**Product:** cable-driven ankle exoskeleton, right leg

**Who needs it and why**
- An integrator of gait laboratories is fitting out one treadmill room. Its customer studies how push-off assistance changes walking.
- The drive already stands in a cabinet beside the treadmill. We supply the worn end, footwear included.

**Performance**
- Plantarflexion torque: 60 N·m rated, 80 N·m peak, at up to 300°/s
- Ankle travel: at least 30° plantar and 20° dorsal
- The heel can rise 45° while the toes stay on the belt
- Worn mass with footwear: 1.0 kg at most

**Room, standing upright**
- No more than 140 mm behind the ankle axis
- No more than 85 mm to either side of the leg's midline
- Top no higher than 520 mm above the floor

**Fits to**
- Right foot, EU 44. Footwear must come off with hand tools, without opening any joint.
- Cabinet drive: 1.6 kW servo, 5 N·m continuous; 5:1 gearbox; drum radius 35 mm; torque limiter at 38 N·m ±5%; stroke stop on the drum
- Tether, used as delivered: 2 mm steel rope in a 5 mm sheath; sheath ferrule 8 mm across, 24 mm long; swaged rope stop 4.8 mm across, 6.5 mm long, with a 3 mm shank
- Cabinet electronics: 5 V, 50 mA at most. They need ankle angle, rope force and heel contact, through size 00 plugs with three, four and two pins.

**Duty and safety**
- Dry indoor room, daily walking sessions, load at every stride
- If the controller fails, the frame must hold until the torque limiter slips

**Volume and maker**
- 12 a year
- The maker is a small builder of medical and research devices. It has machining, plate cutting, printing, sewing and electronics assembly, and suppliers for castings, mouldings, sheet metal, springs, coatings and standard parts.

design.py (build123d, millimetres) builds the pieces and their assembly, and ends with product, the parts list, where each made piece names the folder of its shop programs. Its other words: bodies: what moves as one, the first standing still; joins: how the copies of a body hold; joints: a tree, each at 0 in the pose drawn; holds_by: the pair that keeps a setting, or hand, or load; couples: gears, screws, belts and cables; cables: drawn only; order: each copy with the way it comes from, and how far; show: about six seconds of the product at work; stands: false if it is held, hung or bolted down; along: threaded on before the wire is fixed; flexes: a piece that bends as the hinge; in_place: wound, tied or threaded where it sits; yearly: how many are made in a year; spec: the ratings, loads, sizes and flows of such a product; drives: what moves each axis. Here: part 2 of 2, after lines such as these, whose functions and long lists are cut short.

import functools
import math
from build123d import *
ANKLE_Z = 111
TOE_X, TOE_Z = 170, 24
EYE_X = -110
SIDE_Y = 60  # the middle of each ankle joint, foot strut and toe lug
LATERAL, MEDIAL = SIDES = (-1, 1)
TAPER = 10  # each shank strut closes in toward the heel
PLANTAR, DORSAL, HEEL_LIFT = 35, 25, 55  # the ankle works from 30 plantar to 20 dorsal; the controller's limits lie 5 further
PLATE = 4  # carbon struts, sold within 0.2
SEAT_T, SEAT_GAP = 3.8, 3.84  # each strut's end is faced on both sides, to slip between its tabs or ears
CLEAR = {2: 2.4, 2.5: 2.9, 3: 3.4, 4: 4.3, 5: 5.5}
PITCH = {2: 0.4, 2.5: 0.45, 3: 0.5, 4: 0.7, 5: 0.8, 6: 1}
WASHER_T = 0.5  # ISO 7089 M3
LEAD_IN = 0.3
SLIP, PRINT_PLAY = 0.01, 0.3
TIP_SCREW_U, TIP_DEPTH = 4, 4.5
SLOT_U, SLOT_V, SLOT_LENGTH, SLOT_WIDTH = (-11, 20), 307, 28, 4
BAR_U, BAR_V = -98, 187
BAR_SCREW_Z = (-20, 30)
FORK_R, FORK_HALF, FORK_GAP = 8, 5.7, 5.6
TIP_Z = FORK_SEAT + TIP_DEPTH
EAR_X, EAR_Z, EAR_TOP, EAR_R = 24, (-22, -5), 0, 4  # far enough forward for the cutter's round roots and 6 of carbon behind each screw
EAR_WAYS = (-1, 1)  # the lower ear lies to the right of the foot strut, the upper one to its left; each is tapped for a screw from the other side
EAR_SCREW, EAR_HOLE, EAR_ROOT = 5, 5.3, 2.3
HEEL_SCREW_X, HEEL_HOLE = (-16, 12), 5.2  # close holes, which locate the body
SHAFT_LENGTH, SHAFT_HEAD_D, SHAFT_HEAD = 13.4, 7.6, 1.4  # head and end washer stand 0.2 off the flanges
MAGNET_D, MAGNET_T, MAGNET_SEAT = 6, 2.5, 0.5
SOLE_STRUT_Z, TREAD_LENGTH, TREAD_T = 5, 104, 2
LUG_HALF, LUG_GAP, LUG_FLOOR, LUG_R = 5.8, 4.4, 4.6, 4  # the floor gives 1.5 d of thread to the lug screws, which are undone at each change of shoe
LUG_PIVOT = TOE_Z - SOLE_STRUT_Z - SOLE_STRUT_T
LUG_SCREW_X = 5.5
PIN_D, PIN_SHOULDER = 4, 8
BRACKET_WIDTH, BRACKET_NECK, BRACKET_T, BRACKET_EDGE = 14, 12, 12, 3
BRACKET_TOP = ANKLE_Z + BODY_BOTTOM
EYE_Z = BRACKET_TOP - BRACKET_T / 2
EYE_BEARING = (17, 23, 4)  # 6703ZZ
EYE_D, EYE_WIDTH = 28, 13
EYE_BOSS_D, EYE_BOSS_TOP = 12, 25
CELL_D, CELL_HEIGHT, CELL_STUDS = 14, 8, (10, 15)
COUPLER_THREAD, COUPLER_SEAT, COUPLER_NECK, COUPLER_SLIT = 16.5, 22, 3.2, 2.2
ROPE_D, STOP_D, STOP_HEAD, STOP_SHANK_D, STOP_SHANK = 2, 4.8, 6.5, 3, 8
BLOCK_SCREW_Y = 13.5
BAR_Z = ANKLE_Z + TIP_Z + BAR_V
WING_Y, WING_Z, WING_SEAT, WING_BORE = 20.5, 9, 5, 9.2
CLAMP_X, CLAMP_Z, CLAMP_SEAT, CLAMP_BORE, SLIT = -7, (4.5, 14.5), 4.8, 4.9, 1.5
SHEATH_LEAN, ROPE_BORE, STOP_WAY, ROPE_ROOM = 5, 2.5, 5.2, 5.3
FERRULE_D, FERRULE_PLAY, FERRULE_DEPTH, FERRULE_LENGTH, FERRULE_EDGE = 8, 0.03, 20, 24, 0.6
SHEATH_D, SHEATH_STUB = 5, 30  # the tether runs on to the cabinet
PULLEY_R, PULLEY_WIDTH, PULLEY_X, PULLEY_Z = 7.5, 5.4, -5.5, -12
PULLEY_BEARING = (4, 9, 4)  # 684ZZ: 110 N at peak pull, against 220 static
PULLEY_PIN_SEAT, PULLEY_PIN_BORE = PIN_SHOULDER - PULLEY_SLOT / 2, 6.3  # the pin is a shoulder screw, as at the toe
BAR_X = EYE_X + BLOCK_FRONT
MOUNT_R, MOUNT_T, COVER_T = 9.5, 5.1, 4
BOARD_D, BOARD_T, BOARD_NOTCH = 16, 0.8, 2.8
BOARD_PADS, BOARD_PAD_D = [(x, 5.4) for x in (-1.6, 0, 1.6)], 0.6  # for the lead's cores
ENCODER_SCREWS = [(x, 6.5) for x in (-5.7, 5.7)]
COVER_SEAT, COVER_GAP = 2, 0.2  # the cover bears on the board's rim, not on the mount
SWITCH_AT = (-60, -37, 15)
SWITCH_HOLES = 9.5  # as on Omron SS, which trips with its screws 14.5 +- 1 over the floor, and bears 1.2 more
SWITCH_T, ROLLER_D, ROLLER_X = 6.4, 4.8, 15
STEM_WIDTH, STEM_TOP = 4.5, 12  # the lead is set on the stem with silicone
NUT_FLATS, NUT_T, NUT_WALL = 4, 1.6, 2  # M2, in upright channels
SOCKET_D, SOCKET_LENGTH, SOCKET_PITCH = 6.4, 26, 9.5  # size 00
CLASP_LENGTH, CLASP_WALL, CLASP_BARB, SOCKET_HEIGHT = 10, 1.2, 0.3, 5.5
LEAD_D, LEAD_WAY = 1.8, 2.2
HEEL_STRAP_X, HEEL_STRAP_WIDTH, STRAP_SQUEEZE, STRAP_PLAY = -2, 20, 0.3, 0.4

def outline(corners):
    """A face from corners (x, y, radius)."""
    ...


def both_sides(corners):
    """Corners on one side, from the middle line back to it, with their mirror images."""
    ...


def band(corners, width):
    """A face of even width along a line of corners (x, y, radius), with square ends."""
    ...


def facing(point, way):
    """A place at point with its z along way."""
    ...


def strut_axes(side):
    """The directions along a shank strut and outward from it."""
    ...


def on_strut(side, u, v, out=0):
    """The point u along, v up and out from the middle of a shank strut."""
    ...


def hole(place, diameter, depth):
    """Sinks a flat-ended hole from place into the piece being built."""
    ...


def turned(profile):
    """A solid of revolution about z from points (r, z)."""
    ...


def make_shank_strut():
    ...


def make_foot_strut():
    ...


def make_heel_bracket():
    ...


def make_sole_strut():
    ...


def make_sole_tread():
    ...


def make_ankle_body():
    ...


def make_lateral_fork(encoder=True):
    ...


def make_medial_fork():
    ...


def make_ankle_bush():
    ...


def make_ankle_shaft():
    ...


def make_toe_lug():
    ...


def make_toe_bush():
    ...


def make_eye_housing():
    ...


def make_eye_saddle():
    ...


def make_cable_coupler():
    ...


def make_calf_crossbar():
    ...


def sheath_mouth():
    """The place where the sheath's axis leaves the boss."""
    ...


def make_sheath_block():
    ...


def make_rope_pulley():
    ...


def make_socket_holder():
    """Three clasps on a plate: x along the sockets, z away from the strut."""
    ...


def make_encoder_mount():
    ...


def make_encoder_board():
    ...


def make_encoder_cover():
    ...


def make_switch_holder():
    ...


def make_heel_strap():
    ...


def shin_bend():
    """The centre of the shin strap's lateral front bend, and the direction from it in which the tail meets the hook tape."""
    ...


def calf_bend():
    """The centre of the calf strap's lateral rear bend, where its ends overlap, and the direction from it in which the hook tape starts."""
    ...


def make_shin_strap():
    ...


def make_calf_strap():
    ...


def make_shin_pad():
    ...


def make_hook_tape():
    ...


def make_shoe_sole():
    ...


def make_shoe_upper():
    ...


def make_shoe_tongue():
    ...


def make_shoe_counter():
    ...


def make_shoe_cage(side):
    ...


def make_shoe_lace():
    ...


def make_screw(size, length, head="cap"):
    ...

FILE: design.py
def make_nut(size, flats, thickness):
    with BuildPart() as nut:
        with BuildSketch():
            RegularPolygon(flats / 2, 6, major_radius=False)
            Circle(size / 2, mode=Mode.SUBTRACT)
        extrude(amount=thickness)
    return nut.part


def make_ring(bore, outside, width):
    return turned([(bore / 2, 0), (outside / 2, 0), (outside / 2, width), (bore / 2, width)])


def make_pin(diameter, length):
    with BuildPart() as pin:
        Cylinder(diameter / 2, length, align=(Align.CENTER, Align.CENTER, Align.MIN))
        chamfer(pin.edges().filter_by(GeomType.CIRCLE), LEAD_IN)
    return pin.part


def make_inner_ring(bearing):
    bore, _, width = bearing
    return make_ring(bore, bore + 1.6, width)


def make_outer_ring(bearing):
    """With its balls and shields."""
    bore, outside, width = bearing
    gap, lip, rim = bore / 2 + 0.85, outside / 2 - 0.8, outside / 2
    return turned([(gap, 0.3), (lip, 0.3), (lip, 0), (rim, 0), (rim, width), (lip, width), (lip, width - 0.3), (gap, width - 0.3)])


def make_shoulder_screw():
    with BuildPart() as pin:
        tip = -PIN_SHOULDER - 3.5
        add(turned([(0, tip), (1.2, tip), (1.5, tip + 0.3), (1.5, -PIN_SHOULDER), (PIN_D / 2 - 0.01, -PIN_SHOULDER), (PIN_D / 2 - 0.01, 0), (3, 0), (3, 2.7), (2.7, 3), (0, 3)]))
        with BuildSketch(Plane.XY.offset(3)):
            RegularPolygon(1, 6, major_radius=False)
        extrude(amount=-2, mode=Mode.SUBTRACT)
    return pin.part


def make_load_cell():
    low, high, r = -CELL_STUDS[0], CELL_HEIGHT + CELL_STUDS[1], CELL_D / 2
    with BuildPart() as cell:
        add(turned([(0, low), (2.5, low), (3, low + 0.5), (3, 0), (4.5, 0), (4.5, 0.5), (r, 0.5), (r, CELL_HEIGHT - 0.5),
                    (4.5, CELL_HEIGHT - 0.5), (4.5, CELL_HEIGHT), (3, CELL_HEIGHT), (3, high - 0.5), (2.5, high), (0, high)]))
        with Locations(facing((0, -r, CELL_HEIGHT / 2), (0, -1, 0))):
            Cylinder(1.6, 6)  # the lead's outlet
    return cell.part


def make_rope_end():
    """The stop that is swaged onto the rope, about its shoulder."""
    head, shank = STOP_D / 2, STOP_SHANK_D / 2
    return turned([(0, -STOP_HEAD), (head - LEAD_IN, -STOP_HEAD), (head, LEAD_IN - STOP_HEAD), (head, 0), (shank, 0),
                   (shank, STOP_SHANK - 1), (ROPE_D / 2, STOP_SHANK), (0, STOP_SHANK)])


def make_sheath_end():
    top, bore, r = FERRULE_LENGTH + SHEATH_STUB, ROPE_BORE / 2, FERRULE_D / 2
    return turned([(bore, 0), (r - FERRULE_EDGE, 0), (r, FERRULE_EDGE), (r, FERRULE_LENGTH), (SHEATH_D / 2, FERRULE_LENGTH + 1), (SHEATH_D / 2, top), (bore, top)])


def make_socket():
    """A cable socket about the middle of its waist, with its collet nut below."""
    r, waist, end = SOCKET_D / 2, CLASP_LENGTH / 2 + PRINT_PLAY, SOCKET_LENGTH / 2
    with BuildPart() as socket:
        add(turned([(0, -end), (r - 1, -end), (r + 0.3, 3 - end), (r + 0.3, -waist), (r, -waist), (r, waist), (r + 0.3, waist), (r + 0.3, end), (0, end)]))
        hole(Pos(0, 0, end), 5, 7)
    return socket.part


def make_foot_switch():
    with BuildPart() as switch:
        extrude(Plane.XZ * outline([(-9.9, 2.9, 0.5), (-9.9, -6.6, 0.5), (9.9, -6.6, 0.5), (9.9, 2.9, 0.5)]), SWITCH_T)
        with Locations([(x, -SWITCH_T / 2, 4.5) for x in (-8.1, 0.7, 8)]):
            Box(0.6, 3.2, 3.6)  # solder tags
        with Locations([Plane.XZ * Pos(way * SWITCH_HOLES / 2, 0) for way in (-1, 1)]):
            Hole(CLEAR[2] / 2)
    return switch.part


def make_switch_lever():
    axle = ROLLER_D / 2 - SWITCH_AT[2]
    with BuildPart() as lever:
        with BuildSketch(Plane.XZ.offset(SWITCH_T / 2)):
            add(band([(-8, -6.8, 0), (-5, -6.8, 2), (ROLLER_X - 1, axle + 3.5, 1), (ROLLER_X, axle, 0)], 0.4))
            with Locations((ROLLER_X, axle)):
                Circle(ROLLER_D / 2)
        extrude(amount=1.8, both=True)
    return lever.part


def make_lead_clip():
    with BuildPart() as clip:
        with BuildSketch(Plane.YZ):
            add(outline(both_sides([(5.5, 0, 0), (5.5, 1, 0), (4, 1, 0), (4, 3.8, 1.2)])))
            with Locations((0, 1.8)):
                RectangleRounded(6.2, 2.2, 0.5, mode=Mode.SUBTRACT)
                Rectangle(1.4, 3, align=(Align.CENTER, Align.MIN), mode=Mode.SUBTRACT)  # the leads are pushed in here
        extrude(amount=3, both=True)
    return clip.part


# Places
UP, DOWN, BACK, LEFT = Vector(0, 0, 1), Vector(0, 0, -1), Vector(-1, 0, 0), Vector(0, 1, 0)
ANKLE = {side: Vector(0, side * SIDE_Y, ANKLE_Z) for side in SIDES}
TOE = {side: Vector(TOE_X, side * SIDE_Y, TOE_Z) for side in SIDES}
ACROSS = {side: Vector(0, side, 0) for side in SIDES}
OUTWARD = {side: strut_axes(side)[1] for side in SIDES}
EYE, BLOCK, BAR = Vector(EYE_X, 0, EYE_Z), Vector(EYE_X, 0, BAR_Z), Vector(BAR_X, 0, BAR_Z)
PULLEY = BLOCK + Vector(PULLEY_X, 0, PULLEY_Z)
FERRULE = Plane(Pos(BLOCK) * sheath_mouth()).offset(-FERRULE_DEPTH)
CELL = EYE + UP * EYE_BOSS_TOP
COUPLER = CELL + UP * CELL_HEIGHT
ROPE_END = COUPLER + UP * COUPLER_SEAT
JOINT_HALF = SHAFT_LENGTH / 2
ENCODER = Plane(ANKLE[LATERAL] + ACROSS[LATERAL] * FORK_HALF, x_dir=(1, 0, 0), z_dir=ACROSS[LATERAL])
SHIN_Z = ANKLE_Z + TIP_Z + SLOT_V
STRUT_CLIP, SOCKETS = (-41, 44, 130), (-77, 100, 115)  # u, v and slant
BRACKET_CLIP = Vector(-44, -SIDE_Y + 0.3, BRACKET_TOP)
LANES = {"Encoder socket-1": -1, "Cell socket-1": 0, "Switch socket-1": 1}


def strut_clip(u, v, slant):
    along = strut_axes(LATERAL)[0] * math.cos(math.radians(slant)) + UP * math.sin(math.radians(slant))
    return Plane(on_strut(LATERAL, u, v, -PLATE / 2), x_dir=along, z_dir=-OUTWARD[LATERAL])


def stop(body, point, way=None):
    """A point on a cable's way."""
    return [body, *([round(c, 2) for c in Vector(v)] for v in (point, way) if v is not None)]


def through_clip(body, plane, lane):
    return [stop(body, plane.from_local_coords((x, 2 * lane, 1.8)), plane.x_dir) for x in (-4, 4)]


def socket_place(lane):
    plane = strut_clip(*SOCKETS)
    return Plane(plane.from_local_coords((0, lane * SOCKET_PITCH, SOCKET_HEIGHT)), x_dir=plane.z_dir, z_dir=plane.x_dir)


def up_the_strut(lane):
    """A lead's way along the inner face of the lateral strut, into its socket."""
    socket = socket_place(lane)
    return through_clip("shank", strut_clip(*STRUT_CLIP), lane) + [stop("shank", socket.offset(-SOCKET_LENGTH / 2 - gap).origin, socket.z_dir) for gap in (5, 0)]


def past_the_ankle(lane):
    """A loop behind the ankle, 130 long between clips that are 100 apart at most."""
    loop = [stop("foot", ANKLE[LATERAL] + Vector(-30, 2 * lane - 1, -15), UP), stop("foot", ANKLE[LATERAL] + Vector(-64, 2 * lane, 14), UP),
            stop("shank", ANKLE[LATERAL] + Vector(-34, 2 * lane + 12, 38), (1, 0, 1))]
    return through_clip("foot", Plane(BRACKET_CLIP), lane) + loop + up_the_strut(lane)


def pulley_turn(ankle):
    """The degrees by which the rope turns the pulley on the way to that angle of the ankle."""
    axis = UP * ANKLE_Z
    spans = [(PULLEY - axis - (EYE - axis).rotate(Axis.Y, -angle)).length for angle in (0, ankle)]
    return round(math.degrees((spans[1] - spans[0]) / PULLEY_R))


def copies(name, count):
    return [f"{name}-{k + 1}" for k in range(count)]


def side_steps(side):
    """One side of the frame is built on the bench, where a straight driver reaches all its screws."""
    k, out, inward = (side + 3) // 2, [0, side, 0], [0, -side, 0]
    pair, fork = (2 * k - 1, 2 * k), "Lateral fork-1" if side == LATERAL else "Medial fork-1"
    return [
        {"put": [f"Ankle body-{k}"]},
        {"put": [fork], "from": [0, 0, 1], "travel": 20},
        *[{"put": [f"Ankle bush-{n}"], "from": [0, way, 0], "travel": 10} for n, way in zip(pair, SIDES)],
        {"put": [f"Ankle shaft-{k}"], "from": out, "travel": 16},
        {"put": [f"End washer-{k}"], "from": inward, "travel": 5},
        {"put": [f"End screw-{k}"], "from": inward, "travel": 10},
        {"group": f"foot strut {k}", "steps": [
            {"put": [f"Foot strut-{k}"]},
            {"put": [f"Toe bush-{k}"], "from": out, "travel": 8},
            {"put": [f"Toe lug-{k}"], "from": [0, 0, -1], "travel": 20},
            {"put": [f"Toe pin-{k}"], "from": inward, "travel": 15}]},
        {"put": [f"@foot strut {k}"], "from": [1, 0, 0], "travel": 20},
        *[{"put": [f"Ear screw-{n}"], "from": [0, -way, 0], "travel": 15} for n, way in zip(pair, EAR_WAYS)],
        {"put": [f"Shank strut-{k}"], "from": [0, 0, 1], "travel": 15},
        *[{"put": [f"Tip screw-{n}"], "from": list(OUTWARD[side] * way), "travel": 14} for n, way in zip(pair, (-1, 1))],
    ]


if __name__ == "__main__":
    shank_strut, foot_strut, ankle_body, ankle_shaft = make_shank_strut(), make_foot_strut(), make_ankle_body(), make_ankle_shaft()
    toe_lug, toe_bush, shoulder_screw, saddle, clip = make_toe_lug(), make_toe_bush(), make_shoulder_screw(), make_eye_saddle(), make_lead_clip()
    ankle_bush, socket, hook_tape = make_ankle_bush(), make_socket(), make_hook_tape()
    eye_inner, eye_outer = make_inner_ring(EYE_BEARING), make_outer_ring(EYE_BEARING)
    m5_long, m5, m4, m2, switch_screw = make_screw(5, 18), make_screw(5, 12), make_screw(4, 8), make_screw(2, 10), make_screw(2, 12)
    lug_screw, end_screw, clamp_screw, ear_screw = make_screw(3, 10, "countersunk"), make_screw(3, 6, "button"), make_screw(2.5, 12), make_screw(EAR_SCREW, 12)
    washer, switch_nut = make_ring(3.2, 7, WASHER_T), make_nut(2, NUT_FLATS, NUT_T)
    switch_screws = [Vector(SWITCH_AT) + Vector(way * SWITCH_HOLES / 2, 0, 0) for way in (-1, 1)]
    (shin, shin_start), (calf, calf_start) = shin_bend(), calf_bend()
    hooks = [Pos(shin) * Rot(0, 0, shin_start), Rot(180, 0, 0) * Pos(shin) * Rot(0, 0, shin_start), Pos(calf) * Rot(0, 0, calf_start)]
    eye_seats = [facing(EYE + ACROSS[side] * (EYE_WIDTH / 2 - EYE_BEARING[2]), ACROSS[side]) for side in SIDES]
    pulley_seat = facing(PULLEY - LEFT * PULLEY_BEARING[2] / 2, LEFT)
    assembly = Compound(children=[
        Pos(TOE_X, 0, SOLE_STRUT_Z) * make_sole_strut(),  # Sole strut-1
        Pos(TOE_X, 0, SOLE_STRUT_Z - TREAD_T) * Rot(0, 0, 90) * make_sole_tread(),  # Sole tread-1
        *[Pos(TOE[side] - UP * LUG_PIVOT) * Rot(0, 0, 90 + 90 * side) * toe_lug for side in SIDES],  # Toe lug
        *[facing((TOE_X + x, side * SIDE_Y, SOLE_STRUT_Z), DOWN) * lug_screw for side in SIDES for x in (-LUG_SCREW_X, LUG_SCREW_X)],  # Lug screw
        *[facing(TOE[side] - ACROSS[side] * LUG_HALF, -ACROSS[side]) * shoulder_screw for side in SIDES],  # Toe pin
        *[Pos(TOE[side]) * Rot(90, 0, 0) * toe_bush for side in SIDES],  # Toe bush
        *[Pos(TOE[side]) * Rot(90, 0, 0) * foot_strut for side in SIDES],  # Foot strut
        *[Pos(ANKLE[side]) * ankle_body for side in SIDES],  # Ankle body
        *[facing(ANKLE[side] + Vector(EAR_X, -way * SEAT_T / 2, z), LEFT * -way) * ear_screw for side in SIDES for way, z in zip(EAR_WAYS, EAR_Z)],  # Ear screw
        Pos(0, 0, EYE_Z) * make_heel_bracket(),  # Heel bracket-1
        *[facing((x, side * SIDE_Y, BRACKET_TOP - BRACKET_T), DOWN) * m5_long for side in SIDES for x in HEEL_SCREW_X],  # Heel screw
        Pos(HEEL_STRAP_X, 0, 0) * make_heel_strap(),  # Heel strap-1
        *[facing(ANKLE[side] + ACROSS[way] * FORK_HALF, ACROSS[way]) * ankle_bush for side in SIDES for way in SIDES],  # Ankle bush
        *[facing(ANKLE[side] + ACROSS[side] * JOINT_HALF, ACROSS[side]) * ankle_shaft for side in SIDES],  # Ankle shaft
        *[facing(ANKLE[side] - ACROSS[side] * JOINT_HALF, -ACROSS[side]) * washer for side in SIDES],  # End washer
        *[facing(ANKLE[side] - ACROSS[side] * (JOINT_HALF + WASHER_T), -ACROSS[side]) * end_screw for side in SIDES],  # End screw
        facing(ANKLE[LATERAL] + ACROSS[LATERAL] * (JOINT_HALF + SHAFT_HEAD - MAGNET_SEAT), ACROSS[LATERAL]) * make_pin(MAGNET_D, MAGNET_T),  # Magnet-1
        Pos(ANKLE[LATERAL]) * make_lateral_fork(),  # Lateral fork-1
        Pos(ANKLE[MEDIAL]) * make_medial_fork(),  # Medial fork-1
        *[Pos(on_strut(side, 0, 0)) * Rot(0, 0, side * TAPER) * Rot(90, 0, 0) * shank_strut for side in SIDES],  # Shank strut
        *[facing(on_strut(side, way * TIP_SCREW_U, 0, way * SEAT_T / 2), OUTWARD[side] * way) * m4 for side in SIDES for way in (-1, 1)],  # Tip screw
        Pos(BAR) * make_calf_crossbar(),  # Calf crossbar-1
        *[facing(on_strut(side, BAR_U, BAR_V + z, PLATE / 2), OUTWARD[side]) * m5 for side in SIDES for z in BAR_SCREW_Z],  # Crossbar screw
        Pos(BLOCK) * make_sheath_block(),  # Sheath block-1
        *[facing(BLOCK + Vector(WING_SEAT, side * BLOCK_SCREW_Y, 0), BACK) * m5 for side in SIDES],  # Block screw
        *[facing(BLOCK + Vector(CLAMP_X, -CLAMP_SEAT, z), ACROSS[LATERAL]) * clamp_screw for z in CLAMP_Z],  # Clamp screw
        facing(PULLEY, LEFT) * make_rope_pulley(),  # Rope pulley-1
        pulley_seat * make_inner_ring(PULLEY_BEARING),  # Pulley bearing inner-1
        pulley_seat * make_outer_ring(PULLEY_BEARING),  # Pulley bearing outer-1
        facing(PULLEY - LEFT * PULLEY_PIN_SEAT, -LEFT) * shoulder_screw,  # Pulley pin-1
        FERRULE.location * make_sheath_end(),  # Sheath end-1
        *[Pos(EYE) * Rot(turn, 0, 0) * saddle for turn in (90, -90)],  # Eye saddle
        *[seat * eye_inner for seat in eye_seats],  # Eye bearing inner
        *[seat * eye_outer for seat in eye_seats],  # Eye bearing outer
        Pos(EYE) * make_eye_housing(),  # Eye housing-1
        Pos(CELL) * make_load_cell(),  # Load cell-1
        Pos(COUPLER) * make_cable_coupler(),  # Cable coupler-1
        Pos(ROPE_END) * make_rope_end(),  # Rope end-1
        ENCODER.location * make_encoder_mount(),  # Encoder mount-1
        ENCODER.offset(MOUNT_T).location * make_encoder_board(),  # Encoder board-1
        ENCODER.offset(MOUNT_T + COVER_GAP).location * make_encoder_cover(),  # Encoder cover-1
        *[ENCODER.location * Pos(x, y, MOUNT_T + COVER_GAP + COVER_SEAT) * m2 for x, y in ENCODER_SCREWS],  # Encoder screw
        Pos(SWITCH_AT) * make_switch_holder(),  # Switch holder-1
        Pos(SWITCH_AT) * make_foot_switch(),  # Foot switch-1
        Pos(SWITCH_AT) * make_switch_lever(),  # Switch lever-1
        *[facing(screw + ACROSS[LATERAL] * SWITCH_T, ACROSS[LATERAL]) * switch_screw for screw in switch_screws],  # Switch screw
        *[Pos(screw + ACROSS[MEDIAL] * NUT_WALL) * Rot(-90, 0, 0) * switch_nut for screw in switch_screws],  # Switch nut
        strut_clip(*SOCKETS).location * make_socket_holder(),  # Socket holder-1
        socket_place(LANES["Encoder socket-1"]).location * socket,  # Encoder socket-1
        socket_place(LANES["Cell socket-1"]).location * socket,  # Cell socket-1
        socket_place(LANES["Switch socket-1"]).location * socket,  # Switch socket-1
        *[place * clip for place in (Pos(BRACKET_CLIP), strut_clip(*STRUT_CLIP).location)],  # Lead clip
        Pos(0, 0, SHIN_Z) * make_shin_strap(),  # Shin strap-1
        Pos(0, 0, SHIN_Z) * make_calf_strap(),  # Calf strap-1
        Pos(0, 0, SHIN_Z) * make_shin_pad(),  # Shin pad-1
        *[Pos(0, 0, SHIN_Z) * place * hook_tape for place in hooks],  # Hook tape
        Pos() * make_shoe_sole(),  # Shoe sole-1
        Pos() * make_shoe_upper(),  # Shoe upper-1
        Pos() * make_shoe_tongue(),  # Shoe tongue-1
        Pos() * make_shoe_counter(),  # Shoe counter-1
        Pos() * make_shoe_cage(LATERAL),  # Shoe lateral cage-1
        Pos() * make_shoe_cage(MEDIAL),  # Shoe medial cage-1
        Pos() * make_shoe_lace(),  # Shoe lace-1
    ])

# The six plates are ordered as, and cut with the data of, the carbon plate under "stock": 600 MPa in bending, against 225 at the most.
CARBON = {"material": "phenolic laminate", "stock": "carbon-fibre epoxy plate, woven, 0/90 and 45 degree plies", "finish": "#3b3b42 plastic"}
CLEAR_ALLOY = {"material": "aluminium 7075-T6", "finish": "aluminium"}  # clear anodised, which keeps it from corroding against the carbon
GREY_ALLOY = {"material": "aluminium 7075-T6", "finish": "#77797c anodised aluminium"}
BRONZE = {"material": "phosphor bronze", "finish": "bronze"}
STEEL = {"material": "alloy steel 42CrMo4", "finish": "zinc steel"}  # 30 HRC as sold
PALE_NYLON, BLACK_NYLON = {"material": "PA12", "finish": "#f6f2e2 plastic"}, {"material": "PA12", "finish": "black plastic"}
BLACK = {"finish": "blackened steel"}  # cap screws are class 12.9; every metal thread takes threadlocker, of low strength where shoe or tether come off
# The sole carries the frame's loads, and is routed with its three seats from a block of EVA foam, 55 Shore A, as an orthopaedic shoemaker does.
# The upper of a bought shoe is cemented onto it with polyurethane cement, over primer; it is truly one soft piece
SHOE = {"bought": "lasted upper of a running shoe, right, EU 44, with tongue and lace"}
ACTUATOR = ("off-board Bowden actuator (servo motor 1.6 kW, 5 N m, 5:1 planetary gearbox, ball-detent torque limiter 38 N m, drum R35, "
            "2 mm 7x19 rope with a swaged stop, in a 5 mm sheath); only the tether's end is drawn")
UPPER_PARTS = ["Shoe upper-1", "Shoe tongue-1", "Shoe counter-1", "Shoe lateral cage-1", "Shoe medial cage-1", "Shoe lace-1"]
SWITCH = "roller lever microswitch SS-01GL2, gold contacts, 0.1 A"
SOCKET = {"material": "brass C360", "finish": "chrome", "grams": 3.5}
SHOULDER_SCREW = {"bought": "precision shoulder screw 4 x 8, M3 x 3.5", "material": "alloy steel 42CrMo4", "grams": 1.6, **BLACK,
                  "threads": [{"male": True, "d": 3, "pitch": PITCH[3], "from": [0, 0, -PIN_SHOULDER], "to": [0, 0, -PIN_SHOULDER - 3.5]}]}
TORQUE, PEAK_TORQUE = 60, 80
ROPE_FORCE = 620  # N, for the rated torque at 20 degrees dorsal

product = {
    "name": "Cable-driven ankle exoskeleton",
    "yearly": 12,
    "pieces": {
        "Shank strut": {"folder": "shank_strut", **CARBON},
        "Foot strut": {"folder": "foot_strut", **CARBON},
        "Heel bracket": {"folder": "heel_bracket", **CARBON},
        "Sole strut": {"folder": "sole_strut", **CARBON},
        "Ankle body": {"folder": "ankle_body", **CLEAR_ALLOY},
        "Lateral fork": {"folder": "lateral_fork", **CLEAR_ALLOY},
        "Medial fork": {"folder": "medial_fork", **CLEAR_ALLOY},
        "Toe lug": {"folder": "toe_lug", **CLEAR_ALLOY},
        "Calf crossbar": {"folder": "calf_crossbar", "material": "aluminium 6061-T6", "finish": "#e4e4e4 anodised aluminium"},
        "Eye housing": {"folder": "eye_housing", **GREY_ALLOY},
        "Eye saddle": {"folder": "eye_saddle", **GREY_ALLOY},
        "Cable coupler": {"folder": "cable_coupler", **GREY_ALLOY},
        "Sheath block": {"folder": "sheath_block", **GREY_ALLOY},
        "Ankle shaft": {"folder": "ankle_shaft", **STEEL},
        "Ankle bush": {"folder": "ankle_bush", **BRONZE},
        "Toe bush": {"folder": "toe_bush", **BRONZE},
        "Rope pulley": {"folder": "rope_pulley", **BRONZE},
        "Encoder mount": {"folder": "encoder_mount", **PALE_NYLON},
        "Encoder cover": {"folder": "encoder_cover", **PALE_NYLON},
        "Encoder board": {"folder": "encoder_board", "material": "FR4", "finish": "black plastic"},
        "Switch holder": {"folder": "switch_holder", **BLACK_NYLON},
        "Socket holder": {"folder": "socket_holder", **BLACK_NYLON},
        "Sole tread": {"folder": "sole_tread", "material": "rubber", "finish": "black rubber"},
        "Heel strap": {"folder": "heel_strap", "material": "fabric", "finish": "#dcbc7c fabric"},
        "Shin strap": {"folder": "shin_strap", "material": "fabric", "finish": "black fabric"},  # both straps of the cuff are loop-faced webbing
        "Calf strap": {"folder": "calf_strap", "material": "fabric", "finish": "black fabric"},
        "Hook tape": {"bought": "sew-on hook tape 25 x 60", "material": "fabric", "finish": "black fabric", "grams": 0.6},
        "Shin pad": {"folder": "shin_pad", "material": "foam", "finish": "black foam"},
        "Shoe sole": {"folder": "shoe_sole", "material": "foam", "finish": "#eeeeee foam"},
        "Shoe upper": {**SHOE, "material": "fabric", "finish": "#33322c fabric", "grams": 78},
        "Shoe tongue": {**SHOE, "material": "fabric", "finish": "#3f4042 fabric", "grams": 7},
        "Shoe counter": {**SHOE, "material": "TPU", "finish": "#96969a rubber", "grams": 12},
        "Shoe lateral cage": {**SHOE, "material": "TPU", "finish": "#5a5a5e rubber", "grams": 14},
        "Shoe medial cage": {**SHOE, "material": "TPU", "finish": "#5a5a5e rubber", "grams": 9},
        "Shoe lace": {**SHOE, "material": "fabric", "finish": "#85796a fabric", "grams": 3},
        "Eye bearing inner": {"bought": "thin ball bearing 6703ZZ 17x23x4", "material": "bearing steel 100Cr6", "finish": "#cdbfae steel", "grams": 1.4},
        "Eye bearing outer": {"bought": "thin ball bearing 6703ZZ 17x23x4", "material": "bearing steel 100Cr6", "finish": "#cdbfae steel", "grams": 2.6},
        "Pulley bearing inner": {"bought": "BEARING 684"},
        "Pulley bearing outer": {"bought": "BEARING 684"},
        "Load cell": {"bought": "in-line load cell 2 kN, 350 ohm bridge, 5 V, M6 studs", "material": "stainless steel 304", "finish": "stainless steel", "grams": 13,
                      "threads": [{"male": True, "d": 6, "pitch": PITCH[6], "from": [0, 0, z], "to": [0, 0, z + stud]} for z, stud in ((0, -CELL_STUDS[0]), (CELL_HEIGHT, CELL_STUDS[1]))]},
        "Sheath end": {"bought": ACTUATOR, "material": "stainless steel 304", "finish": "black plastic", "grams": 6},
        "Rope end": {"bought": ACTUATOR, "material": "stainless steel 304", "finish": "stainless steel", "grams": 1.3},
        "Foot switch": {"bought": SWITCH, "material": "PBT-GF30", "finish": "black plastic", "grams": 1.6},
        "Switch lever": {"bought": SWITCH, "material": "stainless steel 304", "finish": "stainless steel", "grams": 0.3},
        **{f"{name} socket": {"bought": f"keyed push-pull cable socket with collet, size 00, {pins} pins, 2 A", **SOCKET} for name, pins in (("Cell", 4), ("Encoder", 3), ("Switch", 2))},
        "Lead clip": {"bought": "self-adhesive open cable clip 6 x 2", "material": "PA6", "finish": "black plastic", "grams": 0.2},
        "Magnet": {"bought": "MAGNET 6x2.5"},  # magnetised across its diameter
        "Toe pin": SHOULDER_SCREW,
        "Pulley pin": SHOULDER_SCREW,
        "Heel screw": {"bought": "ISO4762 M5x18", **BLACK},
        "Crossbar screw": {"bought": "ISO4762 M5x12", **BLACK},
        "Block screw": {"bought": "ISO4762 M5x12", **BLACK},
        "Ear screw": {"bought": "ISO4762 M5x12", **BLACK},
        "Tip screw": {"bought": "ISO4762 M4x8", **BLACK},
        "Lug screw": {"bought": "ISO10642 M3x10", **BLACK},
        "End screw": {"bought": "ISO7380 M3x6", **BLACK},

        "Clamp screw": {"bought": "ISO4762 M2.5x12", **BLACK},
        "Switch screw": {"bought": "ISO4762 M2x12"},
        "Encoder screw": {"bought": "ISO4762 M2x10"},
        "Switch nut": {"bought": "ISO4032 M2"},
        "End washer": {"bought": "ISO7089 M3", **BLACK},
    },
    "bodies": {
        "toe plate": ["Sole strut-1", "Sole tread-1", *copies("Toe lug", 2), *copies("Lug screw", 4), *copies("Toe pin", 2)],
        "foot": [*copies("Toe bush", 2), *copies("Foot strut", 2), *copies("Ankle body", 2), *copies("Ear screw", 4), "Heel bracket-1", *copies("Heel screw", 4), "Heel strap-1",
                 *copies("Ankle shaft", 2), *copies("End washer", 2), *copies("End screw", 2), "Magnet-1", *copies("Eye saddle", 2), *copies("Eye bearing inner", 2),
                 "Switch holder-1", "Foot switch-1", "Switch lever-1", *copies("Switch screw", 2), *copies("Switch nut", 2), "Lead clip-1", "Shoe sole-1", *UPPER_PARTS],
        "shank": ["Lateral fork-1", "Medial fork-1", *copies("Ankle bush", 4), *copies("Shank strut", 2), *copies("Tip screw", 4), "Calf crossbar-1",
                  *copies("Crossbar screw", 4), "Sheath block-1", *copies("Block screw", 2), *copies("Clamp screw", 2), "Pulley pin-1", "Pulley bearing inner-1",
                  "Sheath end-1", "Encoder mount-1", "Encoder board-1", "Encoder cover-1", *copies("Encoder screw", 2), "Socket holder-1", *LANES,
                  "Lead clip-2", "Shin strap-1", "Calf strap-1", "Shin pad-1", *copies("Hook tape", 3)],
        "eye": [*copies("Eye bearing outer", 2), "Eye housing-1", "Load cell-1", "Cable coupler-1", "Rope end-1"],
        "pulley": ["Rope pulley-1", "Pulley bearing outer-1"],
    },
    "joins": [
        *[[f"Toe bush-{k}", f"Foot strut-{k}", "glue"] for k in (1, 2)],
        *[[f"Ankle shaft-{k}", f"Ankle body-{k}", "press"] for k in (1, 2)],
        *[[f"Ankle bush-{k}", "Lateral fork-1" if k < 3 else "Medial fork-1", "glue"] for k in (1, 2, 3, 4)],
        *[[f"Eye bearing outer-{k}", "Eye housing-1", "press"] for k in (1, 2)],
        *[[f"Eye saddle-{k}", other, "glue"] for k in (1, 2) for other in ("Heel bracket-1", "Eye bearing inner-1", "Eye bearing inner-2")],
        *[[piece, "Shoe sole-1", "glue"] for piece in ("Shoe upper-1", "Sole strut-1", "Sole tread-1", "Heel strap-1", "Switch holder-1")],
        ["Heel strap-1", "Heel bracket-1", "glue"],
        ["Sole tread-1", "Sole strut-1", "glue"],
        ["Pulley bearing outer-1", "Rope pulley-1", "press"],
        ["Sheath block-1", "Sheath end-1", "clamp"],
        ["Magnet-1", "Ankle shaft-1", "glue"],
        ["Lead clip-1", "Heel bracket-1", "glue"],
        *[[piece, "Shank strut-1", "glue"] for piece in ("Lead clip-2", "Socket holder-1")],
        *[[socket, "Socket holder-1", "snap"] for socket in LANES],
        *[["Shin strap-1", f"Shank strut-{k}", "tie"] for k in (1, 2)],  # each end is wound round the web between the slots, and closed by its hook tape
        *[[piece, "Shin strap-1", "sew"] for piece in ("Hook tape-1", "Hook tape-2", "Calf strap-1")],
        *[[piece, "Calf strap-1", "sew"] for piece in ("Hook tape-3", "Shin pad-1")],
    ],
    "joints": [
        {"name": "toe", "type": "hinge", "on": "toe plate", "moves": "foot", "at": [TOE_X, 0, TOE_Z], "axis": [0, 1, 0], "range": [0, HEEL_LIFT], "flexes": "Shoe sole-1", "holds_by": "load"},
        {"name": "ankle", "type": "hinge", "on": "foot", "moves": "shank", "at": [0, 0, ANKLE_Z], "axis": [0, 1, 0], "range": [-PLANTAR, DORSAL]},
        {"name": "eye", "type": "hinge", "on": "foot", "moves": "eye", "at": list(EYE), "axis": [0, 1, 0]},
        {"name": "pulley", "type": "hinge", "on": "shank", "moves": "pulley", "at": list(PULLEY), "axis": [0, 1, 0]},
    ],
    "couples": [
        # The eye is free, and the taut rope lines it up: -34.5 degrees at full plantar and 20 at full dorsal flexion
        {"follows": "eye", "drive": "ankle", "ratio": 0.95, "cable": True},
    ],
    # The controller cuts the drive when the load cell reads 900 N. Should that fail, the torque limiter at the drum, set to 38 N m +- 5 %, lets go by 1140 N, and the sheath's friction can't be counted on to lower that at the foot:
    # 131 N m at the ankle, which the ears bear without yielding, and 570 N on each eye bearing, against 660 static. The rope is renewed every 50 hours
    "drives": [{"joint": "ankle", "by": ["Sheath end-1", "Rope end-1"], "rated": TORQUE, "peak": PEAK_TORQUE, "speed": 300, "brake": False}],
    # Supply: one rail, 5 V, 30 mA, fused at 100 mA, from the cabinet through the tether's three plugs. The servo's driver, its encoder and the stop buttons that cut it are in the cabinet.
    # Load cell: 5 V, 14 mA, and two signal cores, to the cabinet's bridge amplifier, by the cell lead and its four-pin socket.
    # Encoder board: 5 V, 14 mA, and the angle as a voltage, to an analogue input, by the encoder lead and its three-pin socket.
    # Foot switch: 5 V, 1 mA, to a digital input, by the switch lead and its two-pin socket.
    "cables": [
        {"d": ROPE_D, "finish": "steel", "through": [  # rope
            stop("eye", ROPE_END + UP * STOP_SHANK, UP), stop("shank", PULLEY + Vector(PULLEY_R, 0, -1), UP), stop("shank", FERRULE.origin, FERRULE.z_dir)]},
        {"d": LEAD_D, "finish": "black rubber", "through": [  # cell lead, in a bow 110 long over a span of 95 at most
            stop("eye", CELL + Vector(0, -CELL_D / 2 - 3, CELL_HEIGHT / 2), ACROSS[LATERAL]),
            stop("foot", EYE + Vector(16, -48, 44), (1, -0.5, -0.3)), *past_the_ankle(0)]},
        {"d": LEAD_D, "finish": "black rubber", "through": [  # switch lead
            *[stop("foot", Vector(SWITCH_AT) + Vector(0.7, y, z), UP) for y, z in ((-LEAD_D, 6.3), (-LEAD_WAY / 2, STEM_TOP))], stop("foot", (-68, -44, BRACKET_TOP - 8), UP),
            stop("foot", (-61, -52, BRACKET_TOP + 4), (0.75, -0.65, 0)), *past_the_ankle(1)]},
        {"d": LEAD_D, "finish": "black rubber", "through": [  # encoder lead
            stop("shank", ENCODER.from_local_coords((0, BOARD_PADS[1][1], MOUNT_T + BOARD_T + 1)), UP), stop("shank", ENCODER.from_local_coords((0, 14, MOUNT_T + BOARD_T + 1)), UP),
            stop("shank", on_strut(LATERAL, 2, 20, 0), (-0.4, 0.8, 0.5)), *up_the_strut(-1)]},
    ],
    "order": [
        # The shoe, onto which the frame is built
        {"put": ["Shoe sole-1"]},
        {"put": UPPER_PARTS, "from": [0, 0, 1], "travel": 20},
        {"put": ["Sole strut-1"], "from": [0, 0, -1], "travel": 15},
        {"put": ["Sole tread-1"], "from": [0, 0, -1], "travel": 10},
        {"put": ["Heel strap-1"], "from": [0, 0, -1], "travel": 95},
        {"group": "switch", "steps": [
            {"put": ["Switch holder-1"]},
            {"put": copies("Switch nut", 2), "from": [0, 1, 0], "travel": 30},
            {"put": ["Foot switch-1", "Switch lever-1"], "from": [0, -1, 0], "travel": 15},
            {"put": copies("Switch screw", 2), "from": [0, -1, 0], "travel": 16}]},
        {"put": ["@switch"], "from": [0, -1, 0], "travel": 30},
        # The frame
        {"group": "heel", "steps": [
            {"put": ["Heel bracket-1"]},
            {"group": "eye", "steps": [
                {"put": ["Eye housing-1"]},
                *[{"put": [f"Eye bearing inner-{k}", f"Eye bearing outer-{k}"], "from": [0, side, 0], "travel": 8} for k, side in zip((1, 2), SIDES)]]},
            {"put": ["@eye"], "along": "Heel bracket-1"},
            *[{"put": [f"Eye saddle-{k}"], "path": [[0, EYE_WIDTH + 0.5, 0], [0, 0, way * 15]]} for k, way in ((1, 1), (2, -1))]]},
        {"put": ["@heel"], "from": [-1, 0, 0], "travel": 110},
        *[step for side, name in zip(SIDES, ("lateral side", "medial side"))
          for step in ({"group": name, "steps": side_steps(side)}, {"put": ["@" + name], "from": [0, 0, 1], "travel": 130})],
        {"put": copies("Heel screw", 4), "from": [0, 0, -1], "travel": 20},
        {"put": copies("Lug screw", 4), "from": [0, 0, -1], "travel": 12},
        {"group": "crossbar", "steps": [
            {"put": ["Calf crossbar-1"]},
            {"put": ["Sheath block-1"], "from": [-1, 0, 0], "travel": 10},
            {"put": copies("Block screw", 2), "from": [-1, 0, 0], "travel": 25}]},
        {"put": ["@crossbar"], "from": [1, 0, 0], "travel": 60},
        *[{"put": [f"Crossbar screw-{k}" for k in pair], "from": list(OUTWARD[side]), "travel": 16} for side, pair in zip(SIDES, ((1, 2), (3, 4)))],
        {"put": ["Load cell-1"], "from": [0, 0, 1], "travel": 15},
        # The tether goes on as sold, its stop first through the block, and comes off the same way
        {"put": ["Sheath end-1"], "from": list(FERRULE.z_dir), "travel": 25},
        {"put": copies("Clamp screw", 2), "from": [0, -1, 0], "travel": 20},
        {"group": "pulley", "steps": [{"put": ["Rope pulley-1"]}, {"put": ["Pulley bearing inner-1", "Pulley bearing outer-1"], "from": [0, 1, 0], "travel": 8}]},
        {"put": ["@pulley"], "from": [-1, 0, 0], "travel": 20},
        {"put": ["Pulley pin-1"], "from": [0, -1, 0], "travel": 20},
        {"group": "coupler", "steps": [{"put": ["Cable coupler-1"]}, {"put": ["Rope end-1"], "from": [0, 0, -1], "travel": 35}]},
        {"put": ["@coupler"], "from": [0, 0, 1], "travel": 20},
        *[{"put": put, "from": [0, -1, 0], "travel": 14} for put in (["Magnet-1"], ["Encoder mount-1"], ["Encoder board-1"], ["Encoder cover-1"], copies("Encoder screw", 2))],
        {"put": ["Lead clip-1"], "from": [0, 0, 1], "travel": 10},
        *[{"put": put, "from": list(-OUTWARD[LATERAL]), "travel": 12} for put in (["Lead clip-2"], ["Socket holder-1"], *([socket] for socket in LANES))],
        {"group": "cuff", "steps": [
            {"put": ["Calf strap-1"]},
            *[{"put": put, "from": [0, 0, 1], "travel": 65} for put in (["Shin pad-1"], ["Shin strap-1"], copies("Hook tape", 3))]]},
        {"put": ["@cuff"], "in_place": "threaded"},
    ],
    "show": [
        {"move": {"ankle": 18, "pulley": pulley_turn(18)}, "seconds": 1.2},
        {"move": {"ankle": -28, "pulley": pulley_turn(-28), "toe": 22}, "seconds": 1.1},
        {"move": {"ankle": 0, "pulley": 0, "toe": 0}, "seconds": 0.9},
    ] * 2,
    "stands": False,  # it is worn: the leg holds the shank up, which a rope cannot
    "spec": {
        "grams": 930,
        "volts": 5,
        "loads": [{"joint": "ankle", "newton_metres": TORQUE}, {"on": "Sheath end-1", "newtons": ROPE_FORCE, "way": [0, 0, -1]}, {"on": "Rope end-1", "newtons": ROPE_FORCE, "way": [0, 0, 1]}],
    },
}
